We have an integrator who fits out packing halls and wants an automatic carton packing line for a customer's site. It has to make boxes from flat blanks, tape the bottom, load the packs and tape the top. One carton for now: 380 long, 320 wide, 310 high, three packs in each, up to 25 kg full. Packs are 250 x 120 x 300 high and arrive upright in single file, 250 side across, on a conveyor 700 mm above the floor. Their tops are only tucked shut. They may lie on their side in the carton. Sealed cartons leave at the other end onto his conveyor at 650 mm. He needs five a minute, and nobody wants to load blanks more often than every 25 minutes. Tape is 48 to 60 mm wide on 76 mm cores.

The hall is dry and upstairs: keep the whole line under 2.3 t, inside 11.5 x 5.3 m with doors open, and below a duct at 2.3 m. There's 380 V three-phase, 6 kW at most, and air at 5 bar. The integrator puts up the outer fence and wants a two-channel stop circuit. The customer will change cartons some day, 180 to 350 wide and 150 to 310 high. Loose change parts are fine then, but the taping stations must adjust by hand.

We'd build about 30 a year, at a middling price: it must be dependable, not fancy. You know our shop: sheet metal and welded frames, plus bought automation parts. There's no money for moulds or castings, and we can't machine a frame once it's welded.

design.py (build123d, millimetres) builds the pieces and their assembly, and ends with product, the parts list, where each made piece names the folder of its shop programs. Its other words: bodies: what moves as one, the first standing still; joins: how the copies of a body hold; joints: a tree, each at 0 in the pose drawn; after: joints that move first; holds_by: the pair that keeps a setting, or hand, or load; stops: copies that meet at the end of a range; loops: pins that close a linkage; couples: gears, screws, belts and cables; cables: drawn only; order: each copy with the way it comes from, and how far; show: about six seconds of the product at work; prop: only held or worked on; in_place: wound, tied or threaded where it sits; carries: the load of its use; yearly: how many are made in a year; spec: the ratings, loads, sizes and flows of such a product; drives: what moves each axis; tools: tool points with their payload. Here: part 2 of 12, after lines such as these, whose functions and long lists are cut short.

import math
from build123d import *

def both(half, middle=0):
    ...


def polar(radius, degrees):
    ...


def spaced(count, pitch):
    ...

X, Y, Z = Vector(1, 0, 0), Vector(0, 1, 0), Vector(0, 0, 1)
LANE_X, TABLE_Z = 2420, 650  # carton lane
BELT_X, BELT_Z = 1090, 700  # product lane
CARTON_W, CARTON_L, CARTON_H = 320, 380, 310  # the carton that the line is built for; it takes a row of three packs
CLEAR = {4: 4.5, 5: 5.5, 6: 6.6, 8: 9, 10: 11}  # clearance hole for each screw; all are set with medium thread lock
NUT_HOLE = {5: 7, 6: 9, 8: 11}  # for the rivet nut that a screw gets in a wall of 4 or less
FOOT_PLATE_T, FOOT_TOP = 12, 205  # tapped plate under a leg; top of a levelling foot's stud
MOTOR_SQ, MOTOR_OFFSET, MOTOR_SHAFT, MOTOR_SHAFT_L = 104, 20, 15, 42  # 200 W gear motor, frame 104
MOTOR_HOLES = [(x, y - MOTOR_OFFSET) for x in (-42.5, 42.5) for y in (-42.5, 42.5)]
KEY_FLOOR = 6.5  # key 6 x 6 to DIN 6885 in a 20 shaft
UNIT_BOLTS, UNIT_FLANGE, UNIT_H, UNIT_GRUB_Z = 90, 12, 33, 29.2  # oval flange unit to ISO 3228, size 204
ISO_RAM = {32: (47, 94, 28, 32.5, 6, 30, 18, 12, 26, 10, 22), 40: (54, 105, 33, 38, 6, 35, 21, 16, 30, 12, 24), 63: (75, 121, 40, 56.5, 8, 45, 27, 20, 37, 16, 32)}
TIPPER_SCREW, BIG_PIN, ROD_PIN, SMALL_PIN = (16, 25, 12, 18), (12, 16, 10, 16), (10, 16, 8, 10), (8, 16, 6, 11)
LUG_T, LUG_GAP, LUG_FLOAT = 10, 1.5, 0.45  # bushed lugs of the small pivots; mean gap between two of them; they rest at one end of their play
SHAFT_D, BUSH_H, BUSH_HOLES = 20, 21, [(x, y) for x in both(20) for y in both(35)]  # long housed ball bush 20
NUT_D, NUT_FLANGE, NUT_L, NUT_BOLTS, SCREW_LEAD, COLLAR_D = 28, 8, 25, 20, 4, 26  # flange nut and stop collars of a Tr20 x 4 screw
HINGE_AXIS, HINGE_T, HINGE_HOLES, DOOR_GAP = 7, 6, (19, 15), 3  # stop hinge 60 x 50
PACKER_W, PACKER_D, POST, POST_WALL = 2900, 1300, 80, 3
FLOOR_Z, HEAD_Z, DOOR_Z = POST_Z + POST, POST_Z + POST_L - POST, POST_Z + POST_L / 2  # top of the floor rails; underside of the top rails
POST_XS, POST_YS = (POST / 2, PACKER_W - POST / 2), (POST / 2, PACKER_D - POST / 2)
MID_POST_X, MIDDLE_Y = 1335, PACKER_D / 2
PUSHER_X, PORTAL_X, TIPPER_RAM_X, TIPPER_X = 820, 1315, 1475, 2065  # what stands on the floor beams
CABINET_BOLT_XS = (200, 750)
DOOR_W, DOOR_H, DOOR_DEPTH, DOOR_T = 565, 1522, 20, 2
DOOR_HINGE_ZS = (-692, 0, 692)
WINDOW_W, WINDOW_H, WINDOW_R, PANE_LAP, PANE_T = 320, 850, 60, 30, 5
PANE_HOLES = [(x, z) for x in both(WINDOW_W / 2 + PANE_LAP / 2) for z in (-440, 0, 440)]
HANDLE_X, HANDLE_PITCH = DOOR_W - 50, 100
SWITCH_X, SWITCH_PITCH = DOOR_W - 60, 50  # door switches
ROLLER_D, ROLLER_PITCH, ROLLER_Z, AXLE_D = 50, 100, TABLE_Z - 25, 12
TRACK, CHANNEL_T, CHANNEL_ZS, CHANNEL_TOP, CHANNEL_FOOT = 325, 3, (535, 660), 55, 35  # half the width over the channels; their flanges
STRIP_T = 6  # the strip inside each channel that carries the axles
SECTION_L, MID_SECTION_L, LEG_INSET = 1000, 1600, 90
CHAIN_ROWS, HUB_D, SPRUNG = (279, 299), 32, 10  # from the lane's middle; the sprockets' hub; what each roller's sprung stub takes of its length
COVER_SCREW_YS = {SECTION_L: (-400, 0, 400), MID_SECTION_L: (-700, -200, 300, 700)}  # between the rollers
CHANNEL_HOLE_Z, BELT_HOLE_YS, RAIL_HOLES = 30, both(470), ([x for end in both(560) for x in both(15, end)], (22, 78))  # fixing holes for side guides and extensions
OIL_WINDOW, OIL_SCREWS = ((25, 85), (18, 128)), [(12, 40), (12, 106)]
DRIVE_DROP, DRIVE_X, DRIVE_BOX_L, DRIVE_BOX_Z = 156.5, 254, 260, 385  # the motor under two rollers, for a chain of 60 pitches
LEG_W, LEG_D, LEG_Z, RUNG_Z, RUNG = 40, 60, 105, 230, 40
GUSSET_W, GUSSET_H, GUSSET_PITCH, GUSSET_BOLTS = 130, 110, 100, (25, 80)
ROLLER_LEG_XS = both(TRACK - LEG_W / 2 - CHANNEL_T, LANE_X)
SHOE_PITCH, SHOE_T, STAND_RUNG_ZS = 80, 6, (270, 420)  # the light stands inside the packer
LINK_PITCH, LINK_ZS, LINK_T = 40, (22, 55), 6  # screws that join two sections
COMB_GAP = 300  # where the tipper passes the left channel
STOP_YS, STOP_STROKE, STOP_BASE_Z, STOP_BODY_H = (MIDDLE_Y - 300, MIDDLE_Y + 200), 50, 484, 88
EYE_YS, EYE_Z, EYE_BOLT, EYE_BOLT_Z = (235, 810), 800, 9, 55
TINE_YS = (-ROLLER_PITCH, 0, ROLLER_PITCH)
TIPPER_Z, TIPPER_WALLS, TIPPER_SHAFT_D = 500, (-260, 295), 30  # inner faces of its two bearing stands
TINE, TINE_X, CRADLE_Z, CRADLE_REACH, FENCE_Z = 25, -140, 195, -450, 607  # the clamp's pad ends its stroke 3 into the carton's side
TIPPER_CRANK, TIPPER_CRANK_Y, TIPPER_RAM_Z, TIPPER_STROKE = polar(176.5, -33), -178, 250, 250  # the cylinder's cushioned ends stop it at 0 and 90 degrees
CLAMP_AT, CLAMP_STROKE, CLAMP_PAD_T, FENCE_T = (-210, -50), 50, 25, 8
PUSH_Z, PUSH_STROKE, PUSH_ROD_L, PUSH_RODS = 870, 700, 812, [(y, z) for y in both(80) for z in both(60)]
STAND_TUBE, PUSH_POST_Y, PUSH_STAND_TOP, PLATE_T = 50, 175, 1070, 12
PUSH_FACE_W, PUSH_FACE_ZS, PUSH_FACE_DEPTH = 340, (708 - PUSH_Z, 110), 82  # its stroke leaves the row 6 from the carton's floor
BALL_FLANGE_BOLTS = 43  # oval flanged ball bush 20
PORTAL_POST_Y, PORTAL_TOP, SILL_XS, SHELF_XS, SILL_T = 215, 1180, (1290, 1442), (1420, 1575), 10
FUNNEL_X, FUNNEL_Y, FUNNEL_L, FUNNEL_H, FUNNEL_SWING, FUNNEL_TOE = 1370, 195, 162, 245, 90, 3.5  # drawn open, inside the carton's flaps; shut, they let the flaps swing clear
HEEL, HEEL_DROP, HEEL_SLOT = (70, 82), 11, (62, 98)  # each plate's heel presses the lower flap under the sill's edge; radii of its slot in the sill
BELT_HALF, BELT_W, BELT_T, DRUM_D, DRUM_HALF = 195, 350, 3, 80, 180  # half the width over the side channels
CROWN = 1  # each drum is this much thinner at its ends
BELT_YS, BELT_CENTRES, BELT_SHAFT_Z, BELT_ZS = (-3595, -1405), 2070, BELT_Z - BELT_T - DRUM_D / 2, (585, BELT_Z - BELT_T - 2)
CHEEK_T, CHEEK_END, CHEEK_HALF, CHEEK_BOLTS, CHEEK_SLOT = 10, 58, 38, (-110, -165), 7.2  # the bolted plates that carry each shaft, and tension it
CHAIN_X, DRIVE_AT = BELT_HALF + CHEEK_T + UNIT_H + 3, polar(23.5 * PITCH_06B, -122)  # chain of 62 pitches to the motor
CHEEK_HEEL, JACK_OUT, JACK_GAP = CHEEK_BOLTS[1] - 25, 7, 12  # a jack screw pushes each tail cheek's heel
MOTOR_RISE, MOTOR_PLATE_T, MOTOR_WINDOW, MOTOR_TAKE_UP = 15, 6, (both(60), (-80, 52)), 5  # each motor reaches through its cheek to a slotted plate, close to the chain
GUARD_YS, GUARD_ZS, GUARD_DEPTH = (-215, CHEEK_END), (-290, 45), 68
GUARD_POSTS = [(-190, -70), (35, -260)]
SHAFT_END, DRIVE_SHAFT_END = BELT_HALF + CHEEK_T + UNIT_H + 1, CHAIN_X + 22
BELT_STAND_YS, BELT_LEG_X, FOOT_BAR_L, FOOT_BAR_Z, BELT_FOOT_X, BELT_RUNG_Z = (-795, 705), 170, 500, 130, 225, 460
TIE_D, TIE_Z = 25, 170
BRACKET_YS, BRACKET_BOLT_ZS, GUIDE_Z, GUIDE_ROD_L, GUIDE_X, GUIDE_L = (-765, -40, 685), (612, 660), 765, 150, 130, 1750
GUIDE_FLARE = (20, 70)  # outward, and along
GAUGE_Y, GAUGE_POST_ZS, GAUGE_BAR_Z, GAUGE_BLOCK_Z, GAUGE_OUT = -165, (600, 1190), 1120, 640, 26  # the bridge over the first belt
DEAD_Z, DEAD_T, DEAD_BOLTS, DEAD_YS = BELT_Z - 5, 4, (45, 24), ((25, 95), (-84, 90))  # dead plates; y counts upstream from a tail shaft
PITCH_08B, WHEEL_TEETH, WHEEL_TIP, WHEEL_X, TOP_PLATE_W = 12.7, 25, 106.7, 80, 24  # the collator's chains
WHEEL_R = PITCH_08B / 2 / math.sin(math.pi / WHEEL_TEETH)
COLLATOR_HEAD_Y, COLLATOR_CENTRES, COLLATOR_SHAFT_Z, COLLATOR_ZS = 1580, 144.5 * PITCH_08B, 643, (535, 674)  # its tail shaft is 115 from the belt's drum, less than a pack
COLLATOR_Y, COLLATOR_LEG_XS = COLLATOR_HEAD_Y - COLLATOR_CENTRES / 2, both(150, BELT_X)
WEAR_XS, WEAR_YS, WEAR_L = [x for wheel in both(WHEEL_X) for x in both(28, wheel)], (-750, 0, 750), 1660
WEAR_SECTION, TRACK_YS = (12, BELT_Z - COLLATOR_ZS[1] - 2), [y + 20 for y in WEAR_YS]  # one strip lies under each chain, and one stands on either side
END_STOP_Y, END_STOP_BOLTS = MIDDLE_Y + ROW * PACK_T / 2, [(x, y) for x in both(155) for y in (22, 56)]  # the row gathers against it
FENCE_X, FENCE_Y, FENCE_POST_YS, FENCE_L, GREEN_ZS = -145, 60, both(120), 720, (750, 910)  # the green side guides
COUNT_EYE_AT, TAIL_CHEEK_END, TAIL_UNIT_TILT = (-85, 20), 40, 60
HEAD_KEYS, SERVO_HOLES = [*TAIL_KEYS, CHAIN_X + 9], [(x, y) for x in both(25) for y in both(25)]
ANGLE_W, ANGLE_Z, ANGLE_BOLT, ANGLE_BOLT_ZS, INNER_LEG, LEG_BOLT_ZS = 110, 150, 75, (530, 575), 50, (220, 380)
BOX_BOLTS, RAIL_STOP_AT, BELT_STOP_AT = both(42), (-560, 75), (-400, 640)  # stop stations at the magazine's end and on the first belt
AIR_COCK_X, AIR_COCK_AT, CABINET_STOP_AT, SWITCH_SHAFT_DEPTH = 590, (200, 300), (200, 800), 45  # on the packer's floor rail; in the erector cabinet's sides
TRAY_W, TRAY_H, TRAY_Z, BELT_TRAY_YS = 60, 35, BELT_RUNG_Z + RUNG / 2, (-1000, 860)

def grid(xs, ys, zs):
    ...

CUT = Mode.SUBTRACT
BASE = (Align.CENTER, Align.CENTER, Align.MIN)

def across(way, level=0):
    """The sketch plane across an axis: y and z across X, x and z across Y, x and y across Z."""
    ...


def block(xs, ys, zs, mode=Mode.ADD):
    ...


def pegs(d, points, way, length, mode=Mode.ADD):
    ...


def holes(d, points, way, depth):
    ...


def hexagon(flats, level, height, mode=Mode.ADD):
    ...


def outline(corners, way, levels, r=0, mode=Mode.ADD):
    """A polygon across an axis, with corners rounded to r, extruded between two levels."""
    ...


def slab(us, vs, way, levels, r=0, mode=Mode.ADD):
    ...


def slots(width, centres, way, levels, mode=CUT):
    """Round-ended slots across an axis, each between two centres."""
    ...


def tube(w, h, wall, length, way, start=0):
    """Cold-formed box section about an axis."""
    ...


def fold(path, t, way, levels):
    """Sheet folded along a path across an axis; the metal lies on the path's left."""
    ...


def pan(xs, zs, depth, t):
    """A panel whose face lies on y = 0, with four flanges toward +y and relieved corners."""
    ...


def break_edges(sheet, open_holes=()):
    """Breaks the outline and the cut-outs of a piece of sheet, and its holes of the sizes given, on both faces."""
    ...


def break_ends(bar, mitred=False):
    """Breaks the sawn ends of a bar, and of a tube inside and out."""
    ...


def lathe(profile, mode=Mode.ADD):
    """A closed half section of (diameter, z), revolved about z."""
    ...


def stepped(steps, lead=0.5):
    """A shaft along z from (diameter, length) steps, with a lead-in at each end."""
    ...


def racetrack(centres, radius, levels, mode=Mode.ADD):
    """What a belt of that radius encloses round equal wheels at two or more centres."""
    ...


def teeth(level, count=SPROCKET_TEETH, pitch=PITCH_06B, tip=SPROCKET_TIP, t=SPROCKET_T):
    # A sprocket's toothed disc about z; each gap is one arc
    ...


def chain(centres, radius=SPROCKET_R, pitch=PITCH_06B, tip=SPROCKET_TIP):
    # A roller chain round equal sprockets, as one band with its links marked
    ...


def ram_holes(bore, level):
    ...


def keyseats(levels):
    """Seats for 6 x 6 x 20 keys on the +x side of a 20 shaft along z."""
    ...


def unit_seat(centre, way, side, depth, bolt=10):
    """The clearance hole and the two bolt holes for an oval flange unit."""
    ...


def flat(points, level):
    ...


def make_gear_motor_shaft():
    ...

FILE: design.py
def make_guide_shaft(length, d=SHAFT_D):
    with BuildPart() as shaft:
        stepped([(d, length)], 1)
        holes(8, [(0, 0, 0)], Z, 20)
        holes(8, [(0, 0, length)], -Z, 20)
    return shaft.part


def make_guide_bush():
    with BuildPart() as bush:
        lathe([(SHAFT_D + 0.05, -15), (24, -15), (25, -14.5), (25, 14.5), (24, 15), (SHAFT_D + 0.05, 15)])
    return bush.part


def make_lead_nut():
    with BuildPart() as nut:
        lathe([(SHAFT_D + 0.1, -NUT_FLANGE), (50, -NUT_FLANGE), (50, 0), (NUT_D, 0), (NUT_D, NUT_L), (SHAFT_D + 0.1, NUT_L)])
        holes(CLEAR[5], grid(0, both(NUT_BOLTS), 0), -Z, NUT_FLANGE)
    return nut.part


def make_hand_crank(bore, throw=80):
    with BuildPart() as crank:
        pegs(36, [(0, 0, 0)], Z, 28)
        slots(22, [((0, 0), (0, -throw))], Z, (18, 28), Mode.ADD)
        pegs(12, [(0, -throw, 28)], Z, 10)
        pegs(20, [(0, -throw, 38)], Z, 52)
        holes(bore + 0.04, [(0, 0, 0)], Z, 28)
        holes(6, [(0, 0, 12)], Y, 18)
    return crank.part


def make_star_knob():
    with BuildPart() as knob:
        lathe([(0, -24), (8, -24), (8, 0), (20, 0), (22, 14), (50, 18), (50, 27), (42, 30), (0, 30)])
        with PolarLocations(30, 5):
            Cylinder(10, 30, align=BASE, mode=CUT)
    return knob.part


def make_parallel_key():  # drawn in its seat on a 20 shaft along z
    with BuildPart() as key:
        slots(6, [((0, -7), (0, 7))], X, (KEY_FLOOR, KEY_FLOOR + 6), Mode.ADD)
    return key.part


# ======== Packer frame and doors
def make_post(length):
    with BuildPart() as post:
        tube(POST, POST, POST_WALL, length, Z, -length / 2)
        holes(NUT_HOLE[5], grid(POST / 2 - HINGE_INSET, -POST / 2, [z + dz for z in DOOR_HINGE_ZS for dz in both(HINGE_HOLES[1])]), Y, POST_WALL)
        break_ends(post)
    return post.part


def make_long_floor_rail():
    with BuildPart() as rail:
        tube(POST, POST, POST_WALL, PACKER_W - 2 * POST, X)
        holes(NUT_HOLE[6], grid([x + dx - POST for x in (*ROLLER_LEG_XS, *COLLATOR_LEG_XS) for dx in both(SHOE_PITCH / 2)], 0, POST / 2), -Z, POST_WALL)
        holes(NUT_HOLE[6], grid([x - POST for x in CABINET_BOLT_XS], 0, POST / 2), -Z, POST_WALL)
        holes(NUT_HOLE[5], grid([AIR_COCK_X + x - POST for x in BOX_BOLTS], POST / 2, 0), -Y, POST_WALL)
        break_ends(rail)
    return rail.part


def make_long_top_rail():
    with BuildPart() as rail:
        tube(POST, POST, POST_WALL, PACKER_W - 2 * POST, X)
        holes(NUT_HOLE[5], grid(both(SWITCH_PITCH / 2, MID_POST_X - POST / 2 + DOOR_GAP + SWITCH_X), 0, -POST / 2), Z, POST_WALL)
        holes(NUT_HOLE[8], grid([x - POST for x in CABINET_BOLT_XS], 0, -POST / 2), Z, POST_WALL)
        break_ends(rail)
    return rail.part


def make_short_rail():
    length = PACKER_D - 2 * POST
    with BuildPart() as rail:
        tube(POST, POST, POST_WALL, length, Y)
        holes(NUT_HOLE[5], grid(0, [*both(SWITCH_PITCH / 2, DOOR_GAP + SWITCH_X), *both(SWITCH_PITCH / 2, length - DOOR_GAP - SWITCH_X)], -POST / 2), Z, POST_WALL)
        break_ends(rail)
    return rail.part


def make_post_cap():
    with BuildPart() as cap:
        slab(both(POST / 2 - 1), both(POST / 2 - 1), Z, (0, 2), 4)
    return cap.part


def make_post_foot_plate():
    with BuildPart() as plate:
        slab(both(POST / 2), both(POST / 2), Z, (0, FOOT_PLATE_T), 5)
        holes(16, [(0, 0, 0)], Z, FOOT_PLATE_T)
    return plate.part


def make_guard_door():
    with BuildPart() as door:
        pan((0, DOOR_W), both(DOOR_H / 2), DOOR_DEPTH, DOOR_T)
        slab(both(WINDOW_W / 2, DOOR_W / 2), both(WINDOW_H / 2), Y, (0, DOOR_T), WINDOW_R, CUT)
        holes(CLEAR[5], [(DOOR_W / 2 + x, 0, z) for x, z in PANE_HOLES], Y, DOOR_T)
        holes(NUT_HOLE[5], grid(HINGE_INSET, 0, [z + dz for z in DOOR_HINGE_ZS for dz in both(HINGE_HOLES[1])]), Y, DOOR_T)
        holes(CLEAR[6], grid(HANDLE_X, 0, both(HANDLE_PITCH / 2)), Y, DOOR_T)
        break_edges(door)
    return door.part


def make_window_pane():
    with BuildPart() as pane:
        slab(both(WINDOW_W / 2 + PANE_LAP), both(WINDOW_H / 2 + PANE_LAP), Y, (0, PANE_T), 5)
        holes(6.5, [(x, 0, z) for x, z in PANE_HOLES], Y, PANE_T)  # room for the pane to grow
    return pane.part


def make_bow_handle():
    with BuildPart() as handle:
        outline([(0, -60), (-26, -58), (-40, -38), (-40, 38), (-26, 58), (0, 60), (0, 40), (-20, 40), (-28, 30), (-28, -30), (-20, -40), (0, -40)], X, both(11), 4)
        holes(6, grid(0, 0, both(HANDLE_PITCH / 2)), -Y, 12)
    return handle.part


def make_door_switch():
    with BuildPart() as switch:
        slab(both(35), (DOOR_DEPTH - POST / 2, 12), Z, (-14, 0), 3)
        holes(CLEAR[5], grid(both(SWITCH_PITCH / 2), 0, 0), -Z, 14)
    return switch.part


def make_switch_tag():  # bonded to the door; its one-way screws are left out
    with BuildPart() as tag:
        slab(both(35), both(7), Y, (0, DOOR_DEPTH - DOOR_T - 0.5), 3)
    return tag.part


# ======== Roller conveyors
def make_channel(length, top, foot_ys):
    low, high = CHANNEL_ZS
    with BuildPart() as channel:
        fold([(-CHANNEL_FOOT, 0), (0, 0), (0, high - low), (-top, high - low)], CHANNEL_T, Y, both(length / 2))
        holes(NUT_HOLE[6], grid(-LEG_W / 2 - CHANNEL_T, foot_ys, 0), Z, CHANNEL_T)
        holes(CLEAR[6], grid(0, both(length / 2 - LINK_PITCH / 2), LINK_ZS), -X, CHANNEL_T)
        if length == SECTION_L:
            holes(CLEAR[8], grid(0, foot_ys, CHANNEL_HOLE_Z), -X, CHANNEL_T)
        break_edges(channel, (CLEAR[6], CLEAR[8]))
    return channel.part


def make_drive_channel(length, drive_y, foot_ys, eye_ys=()):  # the floor and the outer wall of the chain case
    low, high = CHANNEL_ZS
    with BuildPart() as channel:
        fold([(DRIVE_X - TRACK, 0), (0, 0), (0, high - low - 2)], CHANNEL_T, Y, both(length / 2))
        slab(both(8, CHAIN_ROWS[0] - TRACK), both(58, drive_y), Z, (0, CHANNEL_T), 3, CUT)  # for the motor's chain
        holes(NUT_HOLE[6], grid(-LEG_W / 2 - CHANNEL_T, foot_ys, 0), Z, CHANNEL_T)
        holes(CLEAR[6], grid(0, both(length / 2 - LINK_PITCH / 2), LINK_ZS), -X, CHANNEL_T)
        if length == SECTION_L:
            holes(CLEAR[8], grid(0, foot_ys, CHANNEL_HOLE_Z), -X, CHANNEL_T)
        for y in eye_ys:
            holes(NUT_HOLE[5], grid(0, both(EYE_BOLT, y), EYE_BOLT_Z), -X, CHANNEL_T)
        break_edges(channel, (CLEAR[6], CLEAR[8]))
    return channel.part


def make_axle_strip(length, count, pitch):
    with BuildPart() as strip:
        slab(both(length / 2 - 5), both(18), X, (-STRIP_T, 0), 2)
        holes(AXLE_D + 0.3, grid(0, spaced(count, pitch), 0), -X, STRIP_T)
        break_edges(strip)
    return strip.part


def make_comb_strip():  # bridges the two half channels; the tipper's arms dip into its slots
    end, gap = MID_SECTION_L / 2 - 5, COMB_GAP / 2 - 5
    with BuildPart() as strip:
        outline([(-end, 18), (-end, -18), (-gap, -18), (-gap, -200), (gap, -200), (gap, -18), (end, -18), (end, 18)], X, (-STRIP_T, 0), 3)
        slots(24, [((y, -150), (y, 30)) for y in TINE_YS], X, (-STRIP_T, 0))
        holes(AXLE_D + 0.3, grid(0, spaced(16, ROLLER_PITCH), 0), -X, STRIP_T)
        break_edges(strip)
    return strip.part


def make_chain_skirt(length):  # the chain case's inner wall; the rollers' hubs lie in its notches
    with BuildPart() as skirt:
        slab(both(length / 2), (CHANNEL_ZS[0] + CHANNEL_T - ROLLER_Z, 20), X, (-2, 0))
        slots(HUB_D + 4, [((y, 0), (y, 30)) for y in spaced(length // ROLLER_PITCH, ROLLER_PITCH)], X, (-2, 0))
        holes(NUT_HOLE[5], grid(0, COVER_SCREW_YS[length], 0), -X, 2)
        break_edges(skirt)
    return skirt.part


def make_chain_cover(length):  # shuts the chain case from above, and leaves 2 round each hub
    top = CHANNEL_ZS[1] - ROLLER_Z
    with BuildPart() as cover:
        fold([(CHANNEL_TOP, top), (-4, top), (-4, -15)], 2, Y, both(length / 2))
        slots(HUB_D + 4, [((y, 0), (y, -30)) for y in spaced(length // ROLLER_PITCH, ROLLER_PITCH)], X, (-4, -2))
        holes(CLEAR[5], grid(-2, COVER_SCREW_YS[length], 0), -X, 2)
        break_edges(cover)
    return cover.part


def make_chain_case_end():
    with BuildPart() as plate:
        high = CHANNEL_ZS[1] - CHANNEL_ZS[0] - 2
        outline([(-CHANNEL_TOP, CHANNEL_T), (-8, CHANNEL_T), (-CHANNEL_T, 8), (-CHANNEL_T, high), (1 - CHANNEL_TOP, high), (-CHANNEL_TOP, high - 10)], Y, both(1.5))
    return plate.part


def stub(half, sprung):
    """Half section of a roller's axle, from its end to the shell. A sprung stub is levered in by its collar, and the roller lifts out."""
    seat = half - STRIP_T
    plunger = [(AXLE_D, seat - 3), (AXLE_D, seat - SPRUNG), (16, seat - SPRUNG), (16, seat - SPRUNG - 3)]
    end = [(0, half), (AXLE_D - 2, half), (AXLE_D, half - 1), (AXLE_D, seat), (14, seat), (16, seat - 1), (16, seat - 3)]
    return [(d, -z) for d, z in end + plunger] if sprung else end[::-1]


def make_roller_axle():  # drawn in one with its sprung stub
    half = TRACK - CHANNEL_T
    shell = half - STRIP_T - 3
    with BuildPart() as axle:
        lathe([*stub(half, True), (AXLE_D, SPRUNG - shell), (AXLE_D, shell), *stub(half, False)])
    return axle.part


def make_driven_roller():
    half, end, bore = TRACK - CHANNEL_T - STRIP_T - 3.1, CHAIN_ROWS[0] - 15, AXLE_D + 0.06
    with BuildPart() as roller:
        left = SPRUNG - half
        lathe([(bore, left), (ROLLER_D - 3, left), (ROLLER_D, left + 1.5), (ROLLER_D, end), (HUB_D, end), (HUB_D, half), (bore, half),
               (bore, end - 12), (ROLLER_D - 3, end - 12), (ROLLER_D - 3, left + 12), (bore, left + 12)])
        for row in CHAIN_ROWS:
            teeth(row)
        holes(bore, [(0, 0, end)], Z, half - end)
    return roller.part


def make_idler_roller(d, length):  # its shell turns on its axle as sold; the two are drawn as one
    shell = length / 2 - STRIP_T - 3
    with BuildPart() as roller:
        lathe([*stub(length / 2, True), (d - 3, SPRUNG - shell), (d, SPRUNG + 1.5 - shell), (d, shell - 1.5), (d - 3, shell), *stub(length / 2, False)])
    return roller.part


def make_roller_loop():
    with BuildPart() as loop:
        chain([(0, 0), (ROLLER_PITCH, 0)])
    return loop.part


def make_roller_drive_chain():
    with BuildPart() as loop:
        chain([(0, 0), (ROLLER_PITCH / 2, DRIVE_DROP), (-ROLLER_PITCH / 2, DRIVE_DROP)])
    return loop.part


def make_drive_box():
    half, deep, axis = DRIVE_BOX_L / 2, TRACK - DRIVE_X - 2, ROLLER_Z - DRIVE_DROP - DRIVE_BOX_Z
    with BuildPart() as box:
        fold([(deep, half - 32), (deep, half), (0, half), (0, -half), (deep, -half), (deep, 32 - half)], 3, Z, (0, CHANNEL_ZS[0] - DRIVE_BOX_Z))
        holes(56, [(0, 0, axis)], X, 3)
        holes(CLEAR[8], [(0, x, axis + y) for x, y in MOTOR_HOLES], X, 3)
        holes(NUT_HOLE[6], grid(deep, both(half - 17), 75), -X, 3)
    return box.part


def make_drive_box_lid():
    with BuildPart() as lid:
        fold([(DRIVE_X - TRACK, -6), (0, -6), (0, CHANNEL_ZS[0] - DRIVE_BOX_Z - 1)], 2, Y, both(DRIVE_BOX_L / 2))
        slab(*OIL_WINDOW, X, (-2, 0), 3, CUT)
        holes(NUT_HOLE[5], [(0, y, z) for y, z in OIL_SCREWS], -X, 2)
        holes(CLEAR[6], grid(0, both(DRIVE_BOX_L / 2 - 17), 75), -X, 2)
    return lid.part


def make_oiling_cover():
    (near, far), (low, high) = OIL_WINDOW
    with BuildPart() as cover:
        slab((near - 22, far + 5), (low - 5, high + 5), X, (0, 2), 3)
        holes(CLEAR[5], [(0, y, z) for y, z in OIL_SCREWS], X, 2)
    return cover.part


def make_conveyor_leg():
    length = CHANNEL_ZS[0] - 8 - LEG_Z
    with BuildPart() as leg:
        tube(LEG_W, LEG_D, 2.5, length, Z)
        holes(NUT_HOLE[6], grid(LEG_W / 2, 0, [CHANNEL_ZS[0] - LEG_Z - z for z in GUSSET_BOLTS]), -X, 2.5)
        break_ends(leg)
    return leg.part


def make_conveyor_rung():
    with BuildPart() as rung:
        tube(RUNG, RUNG, 2, ROLLER_LEG_XS[1] - ROLLER_LEG_XS[0] - LEG_W, X)
        break_ends(rung)
    return rung.part


def make_leg_foot_plate():
    with BuildPart() as plate:
        slab(both(INNER_LEG / 2 + 3), both(LEG_D / 2 + 3), Z, (0, FOOT_PLATE_T), 3)
        holes(16, [(0, 0, 0)], Z, FOOT_PLATE_T)
    return plate.part


def make_leg_gusset():
    with BuildPart() as gusset:
        fold([(0, -GUSSET_H), (0, 0), (-CHANNEL_FOOT, 0)], 3, Y, both(GUSSET_W / 2))
        for side in (-1, 1):
            outline([(side * LEG_D / 2, -GUSSET_H), (side * GUSSET_W / 2, -GUSSET_H), (side * GUSSET_W / 2, -65)], X, (-3, 0), mode=CUT)
        holes(CLEAR[6], grid(0, 0, [-z for z in GUSSET_BOLTS]), -X, 3)
        holes(CLEAR[6], grid(-LEG_W / 2 - CHANNEL_T, both(GUSSET_PITCH / 2), 0), -Z, 3)
    return gusset.part


def make_stand_leg(top):
    with BuildPart() as leg:
        tube(RUNG, RUNG, 2, top - FLOOR_Z - 2 * SHOE_T, Z)
        break_ends(leg)
    return leg.part


def make_stand_shoe():
    with BuildPart() as shoe:
        slab(both(SHOE_PITCH / 2 + 12), both(RUNG / 2 + 2), Z, (0, SHOE_T), 3)
        holes(CLEAR[6], grid(both(SHOE_PITCH / 2), 0, 0), Z, SHOE_T)
    return shoe.part


def make_link_plate():  # joins two sections from inside
    with BuildPart() as plate:
        slab(both(LINK_PITCH / 2 + 12), (LINK_ZS[0] - 12, LINK_ZS[1] + 12), X, (-LINK_T, 0), 3)
        holes(6, grid(0, both(LINK_PITCH / 2), LINK_ZS), -X, LINK_T)
    return plate.part


def make_cable_tray(ys):
    with BuildPart() as tray:
        fold([(-TRAY_W / 2, TRAY_H), (-TRAY_W / 2, 0), (TRAY_W / 2, 0), (TRAY_W / 2, TRAY_H)], 2, Y, ys)
        break_edges(tray)
    return tray.part


def make_stop_hanger():
    rise = CHANNEL_ZS[0] - STOP_BASE_Z
    with BuildPart() as hanger:
        fold([(TRACK - 12, rise), (TRACK - 60, rise), (TRACK - 60, 0), (60 - TRACK, 0), (60 - TRACK, rise), (12 - TRACK, rise)], 4, Y, both(24))
        holes(CLEAR[6], grid(both(TRACK - LEG_W / 2 - CHANNEL_T), 0, rise), -Z, 4)
        holes(CLEAR[6], grid(both(20), 0, 0), -Z, 4)
        break_edges(hanger)
    return hanger.part


def make_guided_cylinder(stroke, high):
    with BuildPart() as body:
        slab(both(56), both(24), Z, (0, high), 3)
        pegs(12, grid(56, 0, (15, high - 18)), X, 12)
        holes(32, [(0, 0, 15)], Z, stroke + 12)
        holes(16.1, grid((-39, 0, 39), 0, 15), Z, high)
        holes(6, grid(both(20), 0, 0), Z, 14)
    return body.part


def make_guided_cylinder_plate(high):
    with BuildPart() as plate:
        slab(both(55), both(21), Z, (high + 2, high + 12), 3)
        pegs(16, grid((-39, 0, 39), 0, 16), Z, high - 14)
        pegs(31.8, [(0, 0, 15)], Z, 12)
        holes(6, grid(both(20), 8, high + 12), -Z, 10)
    return plate.part


def make_stop_blade():
    with BuildPart() as blade:
        fold([(-10, TABLE_Z - 2 - STOP_BASE_Z - STOP_BODY_H - 12), (-10, 0), (21, 0)], 2, X, both(130))
        holes(CLEAR[6], grid(both(20), 8, 0), Z, 2)
    return blade.part


def make_eye_post():
    high = EYE_Z - CHANNEL_ZS[0] - EYE_BOLT_Z
    with BuildPart() as post:
        slab(both(18), (-12, high + 14), X, (0, 3), 3)
        holes(CLEAR[5], grid(0, both(EYE_BOLT), 0), X, 3)
        holes(18.5, [(0, 0, high - 4)], X, 3)
    return post.part


def make_photo_eye():
    with BuildPart() as sensor:
        lathe([(0, -25), (18, -25), (18, -4), (27, -4), (27, 0), (18, 0), (18, 30), (8, 36), (0, 36)])
    return sensor.part


def make_photo_eye_nut():
    with BuildPart() as nut:
        hexagon(24, 0, 5)
        holes(18, [(0, 0, 0)], Z, 5)
    return nut.part


# ======== Tipper
def make_tipper_stand():
    with BuildPart() as stand:
        outline([(-POST / 2 + 5, FLOOR_Z - TIPPER_Z), (POST / 2 - 5, FLOOR_Z - TIPPER_Z), (60, -40), (60, 30), (-60, 30), (-60, -40)], Y, (0, PLATE_T))
        unit_seat((0, 0, 0), Y, X, PLATE_T)
        break_edges(stand)
    return stand.part


def make_tipper_cylinder_lug():
    with BuildPart() as lug:
        outline([(-35, FLOOR_Z - TIPPER_RAM_Z), (32, FLOOR_Z - TIPPER_RAM_Z), (18, 20), (-18, 20)], Y, (0, PLATE_T))
        holes(TIPPER_SCREW[2], [(0, 0, 0)], Y, PLATE_T)
    return lug.part


def make_tipper_shaft():  # its shoulders stand 1.5 clear of the bearings, whose set screws place it
    journal = UNIT_H - 0.5
    with BuildPart() as shaft:
        stepped([(SHAFT_D, journal), (TIPPER_SHAFT_D, TIPPER_WALLS[1] - TIPPER_WALLS[0] - 4 - 2 * journal), (SHAFT_D, journal)], 1)
    return shaft.part


def make_tipper_arm():
    back, low = TINE_X + TINE, CRADLE_Z - TINE
    with BuildPart() as arm:
        outline([(-26, -26), (11, -26), (26, -11), (26, 16), (back + 30, low), (back + 6, low + 55), (back, low + 55), (back, low), (TINE_X - 60, low), (TINE_X - 60, low - 8)], Y, both(5))
        holes(TIPPER_SHAFT_D + 0.4, [(0, -5, 0)], Y, 10)
    return arm.part


def make_tipper_crank():
    with BuildPart() as crank:
        slots(52, [((0, 0), TIPPER_CRANK)], Y, (0, PLATE_T), Mode.ADD)
        holes(TIPPER_SHAFT_D + 0.4, [(0, 0, 0)], Y, PLATE_T)
        holes(TIPPER_SCREW[2], [(TIPPER_CRANK[0], 0, TIPPER_CRANK[1])], Y, PLATE_T)
    return crank.part


def make_tine():
    with BuildPart() as tine:
        tube(TINE, TINE, 2.5, FENCE_Z - CRADLE_Z + TINE, Z)
        break_ends(tine)
    return tine.part


def make_cradle_bar():
    with BuildPart() as bar:
        tube(TINE, TINE, 2.5, TINE_X - CRADLE_REACH, X)
        break_ends(bar)
    return bar.part


def make_cradle_plate():
    with BuildPart() as plate:
        fold([(-CARTON_L / 2 - 50, -18), (-CARTON_L / 2, 0), (CARTON_L / 2, 0)], 2, X, (CRADLE_REACH, TINE_X - 20))  # with a lead-in for the carton
        break_edges(plate)
    return plate.part


def make_tipper_fence():  # caps the tines, and carries the clamp above the rollers
    with BuildPart() as fence:
        slab((CLAMP_AT[0] - 35, TINE_X - 22), both(ROLLER_PITCH + TINE / 2), Z, (0, FENCE_T))
        for y in TINE_YS:
            block((TINE_X - 25, TINE_X + TINE), both(TINE / 2, y), (0, FENCE_T))
        with Locations(CLAMP_AT):
            holes(ISO_RAM[32][5] + 0.4, [(0, 0, 0)], Z, FENCE_T)
            holes(CLEAR[6], ram_holes(32, 0), Z, FENCE_T)
    return fence.part


def make_clamp_pad():
    with BuildPart() as pad:
        lathe([(0, 0), (30, 0), (30, 12), (68, 15), (68, CLAMP_PAD_T - 1), (66, CLAMP_PAD_T), (0, CLAMP_PAD_T)])
        holes(10, [(0, 0, 0)], Z, CLAMP_PAD_T)
    return pad.part


def make_carton():  # lying on its side, without its top flaps
    with BuildPart() as carton:
        block((-CARTON_H, 0), both(CARTON_L / 2), (0, CARTON_W))
        block((-CARTON_H, -6), both(CARTON_L / 2 - 3), (3, CARTON_W - 3), CUT)
    return carton.part


# ======== Loading pusher and funnel
def make_stand_post(top):
    with BuildPart() as post:
        tube(STAND_TUBE, STAND_TUBE, 3, top - POST - FLOOR_Z, Z)
        break_ends(post)
    return post.part


def make_stand_beam(post_y):
    with BuildPart() as beam:
        tube(STAND_TUBE, POST, 3, 2 * post_y + STAND_TUBE, Y, -post_y - STAND_TUBE / 2)
        break_ends(beam)
    return beam.part


def make_pusher_guide_plate():
    with BuildPart() as plate:
        slab(both(PUSH_POST_Y + 10), both(105), X, (0, PLATE_T), 8)
        holes(ISO_RAM[40][5] + 0.4, [(0, 0, 0)], X, PLATE_T)
        holes(CLEAR[6], [(0, y, z) for y, z, _ in ram_holes(40, 0)], X, PLATE_T)
        holes(24, [(0, y, z) for y, z in PUSH_RODS], X, PLATE_T)
        holes(5, [(0, y + dy, z) for y, z in PUSH_RODS for dy in both(BALL_FLANGE_BOLTS / 2)], X, PLATE_T)
        break_edges(plate)
    return plate.part


def make_flanged_ball_bush():
    with BuildPart() as bush:
        slots(32, [((-11, 0), (11, 0))], Z, (0, 8), Mode.ADD)
        pegs(31.8, [(0, 0, 0)], Z, 80)
        holes(SHAFT_D + 0.04, [(0, 0, 0)], Z, 80)
        holes(CLEAR[5], grid(both(BALL_FLANGE_BOLTS / 2), 0, 0), Z, 8)
    return bush.part


def make_pusher_head():
    with BuildPart() as head:
        slab(both(PUSH_FACE_W / 2 - 2), both(85), X, (0, 10), 3)
        holes(12, [(0, 0, 0)], X, 10)
        holes(CLEAR[8], [(0, y, z) for y, z in PUSH_RODS], X, 10)
        for side in (-1, 1):
            holes(5, grid(5, side * (PUSH_FACE_W / 2 - 2), both(60)), -Y * side, 16)
        break_edges(head)
    return head.part


def make_rod_nut():
    with BuildPart() as nut:
        hexagon(18, 0, 6)
        holes(12, [(0, 0, 0)], Z, 6)
    return nut.part


def make_pusher_face():
    half = PUSH_FACE_W / 2
    with BuildPart() as face:
        fold([(-4, -half), (PUSH_FACE_DEPTH - 4, -half), (PUSH_FACE_DEPTH - 4, half), (-4, half)], 2, Z, PUSH_FACE_ZS)
        holes(CLEAR[5], grid(5, -half, both(60)), Y, PUSH_FACE_W)
        break_edges(face)
    return face.part


def make_pusher_yoke():  # ties the rods' tails together, and slides over the cylinder
    with BuildPart() as yoke:
        slab(both(96), both(76), X, (-10, 0), 8)
        slab(both(55), both(50), X, (-10, 0), 8, CUT)
        holes(CLEAR[8], [(0, y, z) for y, z in PUSH_RODS], -X, 10)
    return yoke.part


def make_funnel_sill():  # bridges the gap from the collator to the carton's lower flap
    near, far = (x - FUNNEL_X for x in SILL_XS)
    with BuildPart() as sill:
        slab((near, far), both(PORTAL_POST_Y - STAND_TUBE / 2), Z, (-SILL_T, 0), 3)
        slab((-29, 32), both(FUNNEL_Y + 24), Z, (-SILL_T, 0), 3)
        with BuildSketch():
            with Locations(*grid(0, both(FUNNEL_Y), 0)):
                Circle(HEEL_SLOT[1])
                Circle(HEEL_SLOT[0], mode=CUT)
            split(bisect_by=across(X, -15))
        extrude(amount=-SILL_T, mode=CUT)
        holes(14, grid(0, both(FUNNEL_Y), 0), -Z, SILL_T)
        holes(CLEAR[6], grid(both(20), both(FUNNEL_Y), 0), -Z, SILL_T)
        break_edges(sill)
    return sill.part


def make_flap_shelf():  # the carton's lower flap lies on it, under the sill's edge
    with BuildPart() as shelf:
        slab([x - FUNNEL_X for x in SHELF_XS], both(FUNNEL_Y - 35), Z, (-SILL_T - 6, -SILL_T), 3)
        break_edges(shelf)
    return shelf.part


def make_rotary_actuator():
    with BuildPart() as body:
        slab((-28, 28), both(24), Z, (-60, 0), 4)
        pegs(36, [(28, 0, -32)], X, 70)  # rack piston
        holes(12.05, [(0, 0, 0)], -Z, 50)
        holes(30.2, [(0, 0, -20)], -Z, 20)
        holes(6, grid(both(20), 0, 0), -Z, 12)
    return body.part


def make_rotary_actuator_shaft():
    with BuildPart() as shaft:
        pegs(12, [(0, 0, -49.9)], Z, 49.9 + SILL_T + 30)
        pegs(30, [(0, 0, -20.05)], -Z, 19.9)
        block((-6, -5), both(6), (SILL_T + 8, SILL_T + 30), CUT)  # flat for the set screw
    return shaft.part


def make_funnel_stem():
    with BuildPart() as stem:
        pegs(22, [(0, 0, 0)], Z, FUNNEL_H)
        holes(12.1, [(0, 0, 0)], Z, 32)
        holes(6, [(0, 0, 15)], -X, 11)
    return stem.part


def make_funnel_plate():
    with BuildPart() as plate:
        outline([(11, 0), (HEEL[0] - 4, 0), (HEEL[0], -HEEL_DROP), (HEEL[1], -HEEL_DROP), (FUNNEL_L, 40), (FUNNEL_L, FUNNEL_H - 50), (60, FUNNEL_H), (11, FUNNEL_H)], Y, both(1.5))
    return plate.part


def make_lifter_bracket():
    with BuildPart() as bracket:
        slab(both(32), (PORTAL_X + STAND_TUBE / 2 - FUNNEL_X, 24), Z, (-SILL_T, 0))
        holes(14, [(0, 0, 0)], -Z, SILL_T)
        holes(CLEAR[6], grid(both(20), 0, 0), -Z, SILL_T)
    return bracket.part


def make_lifter_finger():  # tapered, to hang between the shut funnel plates
    with BuildPart() as finger:
        outline([(11, -50), (FUNNEL_L - 8, -20), (FUNNEL_L, -10), (FUNNEL_L, 10), (FUNNEL_L - 8, 20), (11, 50)], Z, both(1.5))
    return finger.part


# ======== Product belts and collator
def make_belt_channel(side):
    low, high = BELT_ZS
    path = [(-45 * side, 0), (0, 0), (0, high - low), (-25 * side, high - low)]
    with BuildPart() as channel:
        fold(path[::side], 3, Y, both(BELT_CENTRES / 2 - CHEEK_END))
        holes(NUT_HOLE[6], grid((BELT_LEG_X - BELT_HALF) * side, [y + dy for y in BELT_STAND_YS for dy in both(SHOE_PITCH / 2)], 0), Z, 3)
        holes(NUT_HOLE[6], grid(0, [y for bolt in CHEEK_BOLTS for y in both(BELT_CENTRES / 2 + bolt)], BELT_SHAFT_Z - low), -X * side, 3)
        holes(NUT_HOLE[6], grid(0, BRACKET_YS, [z - low for z in BRACKET_BOLT_ZS]) + grid(0, both(17, GAUGE_Y), GAUGE_BLOCK_Z - low), -X * side, 3)
        holes(CLEAR[8], grid(0, BELT_HOLE_YS, CHANNEL_HOLE_Z), -X * side, 3)
        if side < 0:
            holes(NUT_HOLE[5], grid(0, [BELT_STOP_AT[0] + y for y in BOX_BOLTS], BELT_STOP_AT[1] - low), X, 3)
        break_edges(channel)
    return channel.part


def make_belt_bed():
    with BuildPart() as bed:
        slab(both(BELT_HALF - 10), both(BELT_CENTRES / 2 - CHEEK_END), Z, (0, 2), 3)
        break_edges(bed)
    return bed.part


def make_collator_channel():  # drilled to fit either side
    low, high = COLLATOR_ZS
    with BuildPart() as channel:
        fold([(-65, 0), (0, 0), (0, high - low), (-20, high - low)], 3, Y, both(COLLATOR_CENTRES / 2 - CHEEK_END))
        holes(NUT_HOLE[6], grid(COLLATOR_LEG_XS[1] - BELT_X - BELT_HALF, [y for post in POST_YS for dy in both(SHOE_PITCH / 2) for y in both(post + dy - COLLATOR_Y)], 0), Z, 3)
        holes(NUT_HOLE[6], grid(0, [y for bolt in CHEEK_BOLTS for y in both(COLLATOR_CENTRES / 2 + bolt)], COLLATOR_SHAFT_Z - low), -X, 3)
        break_edges(channel)
    return channel.part


def make_collator_deck():
    with BuildPart() as deck:
        slab(both(BELT_HALF - 8), both(COLLATOR_CENTRES / 2 - CHEEK_END - 20), Z, (0, 2), 3)
        holes(CLEAR[5], grid(WEAR_XS, WEAR_YS, 0) + grid(both(WHEEL_X), TRACK_YS, 0), Z, 2)
        holes(NUT_HOLE[5], [(x, END_STOP_Y + y - COLLATOR_Y, 0) for x, y in END_STOP_BOLTS], Z, 2)
        holes(NUT_HOLE[5], grid(both(FENCE_X - 14), [FENCE_Y + y + dy - COLLATOR_Y for y in FENCE_POST_YS for dy in both(12)], 0), Z, 2)
        break_edges(deck)
    return deck.part


def make_wear_strip():
    width, high = WEAR_SECTION
    with BuildPart() as strip:
        block(both(width / 2), both(WEAR_L / 2), (0, high))
        holes(5, grid(0, WEAR_YS, 0), Z, 16)
        holes(5, grid(-width / 2, TRACK_YS, high / 2), X, width)
    return strip.part


def make_end_stop():  # straddles the chains
    with BuildPart() as stop:
        fold([(0, 200), (0, 0), (68, 0)], 4, X, both(180))
        block(both(WEAR_XS[-1] + 20), (0, 68), (0, WEAR_SECTION[1] + 6), CUT)
        holes(CLEAR[5], flat(END_STOP_BOLTS, 0), Z, 4)
        break_edges(stop)
    return stop.part


def make_guide_post():
    with BuildPart() as post:
        fold([(-26, 0), (0, 0), (0, GREEN_ZS[1] + 25 - COLLATOR_ZS[1])], 2, Y, both(22))
        holes(CLEAR[5], grid(-14, both(12), 0), Z, 2)
        holes(CLEAR[5], grid(0, 0, [z - COLLATOR_ZS[1] - 2 for z in GREEN_ZS]), -X, 2)
    return post.part


def make_green_guide():
    with BuildPart() as guide:
        block((0, 10), both(FENCE_L / 2), both(32.5))
        holes(5, grid(0, FENCE_POST_YS, 0), X, 10)
    return guide.part


def make_collator_leg_rung():
    with BuildPart() as rung:
        tube(RUNG, RUNG, 2, COLLATOR_LEG_XS[1] - COLLATOR_LEG_XS[0] - RUNG, X)
    return rung.part

def make_bearing_cheek():
    with BuildPart() as cheek:
        slab((CHEEK_HEEL, CHEEK_END), both(CHEEK_HALF), X, both(CHEEK_T / 2), 8)
        holes(5, [(0, DEAD_BOLTS[0], CHEEK_HALF)], -Z, 14)
        unit_seat((-CHEEK_T / 2, 0, 0), X, Y, CHEEK_T)
        slots(CHEEK_SLOT, [((y - 8, 0), (y + 8, 0)) for y in CHEEK_BOLTS], X, both(CHEEK_T / 2))
    return cheek.part


def make_collator_tail_cheek():  # its bearing stands aslant, to come close to the belt's
    top = DEAD_Z - COLLATOR_SHAFT_Z
    with BuildPart() as cheek:
        slab((CHEEK_HEEL, TAIL_CHEEK_END), both(top), X, both(CHEEK_T / 2), 8)
        holes(5, [(0, DEAD_BOLTS[1], top)], -Z, 14)
        unit_seat((-CHEEK_T / 2, 0, 0), X, Vector(0, *polar(1, -TAIL_UNIT_TILT)), CHEEK_T)
        slots(CHEEK_SLOT, [((y - 8, 0), (y + 8, 0)) for y in CHEEK_BOLTS], X, both(CHEEK_T / 2))
        holes(5, grid(-CHEEK_T / 2, both(EYE_BOLT, COUNT_EYE_AT[0]), COUNT_EYE_AT[1]), X, CHEEK_T)
    return cheek.part


def make_tapped_lug():
    with BuildPart() as lug:
        slab((-JACK_OUT, 11), both(14), Z, (0, LUG_T))
        holes(6, [(0, 0, 0)], Z, LUG_T)
    return lug.part


def make_dead_plate(ys, bolt):  # carries the packs from one conveyor to the next
    with BuildPart() as plate:
        slab(both(BELT_HALF - 6), ys, Z, (0, DEAD_T), 3)
        slab(both(BELT_HALF + CHEEK_T + 2), both(15, bolt), Z, (0, DEAD_T), 3)
        holes(CLEAR[5], grid(both(BELT_HALF + CHEEK_T / 2), bolt, 0), Z, DEAD_T)
        for x in both(WHEEL_X) if ys[0] < 0 else ():
            block(both(TOP_PLATE_W / 2 + 3, x), (ys[0], 32), (0, DEAD_T), CUT)
        break_edges(plate)
    return plate.part


def make_drive_cheek():
    with BuildPart() as cheek:
        slab((GUARD_YS[0] + 2, GUARD_YS[1] - 2), (GUARD_ZS[0] + 2, GUARD_ZS[1] - 2), X, (0, CHEEK_T), 6)
        unit_seat((0, 0, 0), X, Y, CHEEK_T)
        slots(CHEEK_SLOT, [((y - 8, 0), (y + 8, 0)) for y in CHEEK_BOLTS], X, (0, CHEEK_T))
        slab(*[[middle + edge for edge in edges] for middle, edges in zip(DRIVE_AT, MOTOR_WINDOW)], X, (0, CHEEK_T), 6, CUT)
        holes(6, [(0, *corner) for corner in GUARD_POSTS], X, CHEEK_T)
        break_edges(cheek)
    return cheek.part


def make_motor_bar():
    with BuildPart() as bar:
        block(both(10), MOTOR_WINDOW[1], (-MOTOR_RISE, 0))
    return bar.part


def make_motor_plate():  # its slots tension the chain
    with BuildPart() as plate:
        slab(both(MOTOR_WINDOW[0][1] + 14), MOTOR_WINDOW[1], Z, (0, MOTOR_PLATE_T), 3)
        holes(34, [(0, 0, 0)], Z, MOTOR_PLATE_T)
        slots(CLEAR[8], [((x, y - MOTOR_TAKE_UP), (x, y + MOTOR_TAKE_UP)) for x, y in MOTOR_HOLES + SERVO_HOLES], Z, (0, MOTOR_PLATE_T))
    return plate.part


def make_chain_guard():  # its face lies on y = 0; x runs along the belt
    with BuildPart() as guard:
        pan(GUARD_YS, GUARD_ZS, GUARD_DEPTH - 1, 1.5)
        holes(CLEAR[6], [(y, 0, z) for y, z in GUARD_POSTS], Y, 1.5)
        break_edges(guard)
    return guard.part


def make_guard_pillar():
    with BuildPart() as pillar:
        hexagon(10, 0, GUARD_DEPTH - 1.5)
        pegs(6, [(0, 0, 0)], -Z, 8)
        holes(6, [(0, 0, GUARD_DEPTH - 1.5)], -Z, 14)
    return pillar.part


def make_conveyor_shaft(end, keys):  # bright bar 20 h9; z = 0 is the conveyor's middle
    with BuildPart() as shaft:
        lathe([(0, -SHAFT_END), (SHAFT_D - 2, -SHAFT_END), (SHAFT_D, 1 - SHAFT_END), (SHAFT_D, end - 1), (SHAFT_D - 2, end), (0, end)])
        keyseats(keys)
    return shaft.part


def make_drum_tube():  # crowned, to keep the belt on track
    with BuildPart() as drum:
        lathe([(DRUM_D - 6, -DRUM_HALF), (DRUM_D - CROWN, -DRUM_HALF), (DRUM_D, -DRUM_HALF / 2), (DRUM_D, DRUM_HALF / 2), (DRUM_D - CROWN, DRUM_HALF), (DRUM_D - 6, DRUM_HALF)])
    return drum.part


def make_drum_end():
    with BuildPart() as disc:
        lathe([(SHAFT_D + 0.3, -3), (DRUM_D + 5, -3), (DRUM_D + 5, 3), (SHAFT_D + 0.3, 3)])
        holes(7, [(23, 0, -3)], Z, 6)  # vent for welding
    return disc.part


def make_product_belt():
    with BuildPart() as belt:
        racetrack([(0, 0), (-BELT_CENTRES, 0)], DRUM_D / 2 + BELT_T, both(BELT_W / 2))
        racetrack([(0, 0), (-BELT_CENTRES, 0)], DRUM_D / 2, both(BELT_W / 2), CUT)
    return belt.part


def make_head_chain():
    with BuildPart() as loop:
        chain([(0, 0), DRIVE_AT])
    return loop.part


def make_collator_sprocket():
    with BuildPart() as sprocket:
        teeth(0, WHEEL_TEETH, PITCH_08B, WHEEL_TIP, 7.2)
        pegs(44, [(0, 0, 0)], Z, 22)
        holes(SHAFT_D + 0.02, [(0, 0, -4)], Z, 26)
        block((0, 12.8), both(3.01), (-4, 22), CUT)
        holes(6, [(0, 0, 12.5)], Y, 22)
    return sprocket.part


def make_collator_chain():  # its plates stand 1.5 above the wear strips, and carry the packs
    centres, top = [(0, 0), (-COLLATOR_CENTRES, 0)], BELT_Z + 1.5 - COLLATOR_SHAFT_Z
    with BuildPart() as loop:
        racetrack(centres, top, both(TOP_PLATE_W / 2))
        racetrack(centres, top - 3, both(TOP_PLATE_W / 2), CUT)
        chain(centres, WHEEL_R, PITCH_08B, WHEEL_TIP)
    return loop.part


def make_servo_motor():
    with BuildPart() as case:
        slab(both(45), both(45), Z, (-20, 0), 6)
        pegs(84, [(0, 0, -20)], -Z, 75)  # planetary stage
        slab(both(40), both(40), Z, (-235, -95), 10)
        pegs(70, [(0, 0, -235)], -Z, 28)  # encoder
        pegs(22, grid(0, -38, (-140, -215)), -Y, 22)  # power and feedback plugs
        holes(8, flat(SERVO_HOLES, 0), -Z, 16)
        holes(MOTOR_SHAFT + 0.05, [(0, 0, 0)], -Z, 50)
        holes(50.2, [(0, 0, -20)], -Z, 12)
    return case.part


def make_servo_motor_shaft():
    return make_gear_motor_shaft()


def make_belt_leg():
    with BuildPart() as leg:
        tube(RUNG, RUNG, 2, BELT_ZS[0] - SHOE_T - FOOT_BAR_Z - RUNG / 2, Z)
        break_ends(leg)
    return leg.part


def make_belt_rung():
    with BuildPart() as rung:
        tube(RUNG, RUNG, 2, 2 * BELT_LEG_X - RUNG, X, RUNG / 2 - BELT_LEG_X)
        break_ends(rung)
    return rung.part


def make_foot_bar():
    with BuildPart() as bar:
        tube(RUNG, RUNG, 3, FOOT_BAR_L, X, -FOOT_BAR_L / 2)
        holes(17, grid(both(BELT_FOOT_X), 0, -RUNG / 2), Z, RUNG)
        break_ends(bar)
    return bar.part


def make_tie_lug():
    with BuildPart() as lug:
        outline([(-24, FOOT_BAR_Z + RUNG / 2 - TIE_Z), (24, FOOT_BAR_Z + RUNG / 2 - TIE_Z), (24, 12), (12, 24), (-12, 24), (-24, 12)], Y, both(3))
        holes(TIE_D + 0.4, [(0, -3, 0)], Y, 6)
    return lug.part


def make_tie_rod():
    length = BELT_STAND_YS[1] - BELT_STAND_YS[0] + 60
    with BuildPart() as rod:
        pegs(TIE_D, [(0, 0, 0)], Z, length)
        break_ends(rod)
    return rod.part


def make_guide_bracket():
    low = BELT_ZS[0] + 5 - GUIDE_Z
    with BuildPart() as bracket:
        outline([(0, low), (14, low), (60, -75), (54, 28), (26, 28), (22, -60), (0, -75)], Y, both(25))
        block((6, 60), both(17), (low, -80), CUT)
        holes(CLEAR[6], grid(0, 0, [z - GUIDE_Z for z in BRACKET_BOLT_ZS]), X, 6)
        holes(12.1, [(0, 0, 0)], X, 60)
        holes(8, [(40, 0, 0)], Z, 30)
    return bracket.part


def make_guide_rod():
    with BuildPart() as rod:
        pegs(12, [(0, 0, 0)], Z, GUIDE_ROD_L)
        holes(6, [(0, 0, 0)], Z, 16)
    return rod.part


def make_guide_rail():  # flared where the two belts meet
    with BuildPart() as rail:
        fold([(0, -GUIDE_L / 2), (0, GUIDE_L / 2 - GUIDE_FLARE[1]), (GUIDE_FLARE[0], GUIDE_L / 2)], 8, Z, both(20))
        holes(CLEAR[6], grid(0, [y - BRACKET_YS[1] for y in BRACKET_YS], 0), -X, 8)
        break_edges(rail)
    return rail.part


def make_gauge_block():
    with BuildPart() as clamp:
        block((0, 45), both(25), both(30))
        holes(20.5, [(GAUGE_OUT, 0, -30)], Z, 60)
        holes(CLEAR[6], grid(0, both(17), 0), X, 45)
        holes(6, [(GAUGE_OUT, 0, 16)], X, 19)
    return clamp.part


def make_gauge_post():
    with BuildPart() as post:
        pegs(20, [(0, 0, 0)], Z, GAUGE_POST_ZS[1] - GAUGE_POST_ZS[0])
        holes(8, [(0, 0, GAUGE_POST_ZS[1] - GAUGE_POST_ZS[0])], -Z, 30)
        break_ends(post)
    return post.part


def make_gauge_bar():
    with BuildPart() as bar:
        block(both(BELT_HALF + GAUGE_OUT + 30), (-10, 0), both(35))
        holes(6, grid([x + dx for x in both(BELT_HALF + GAUGE_OUT) for dx in both(17)], 0, 0), -Y, 10)
        break_ends(bar)
    return bar.part
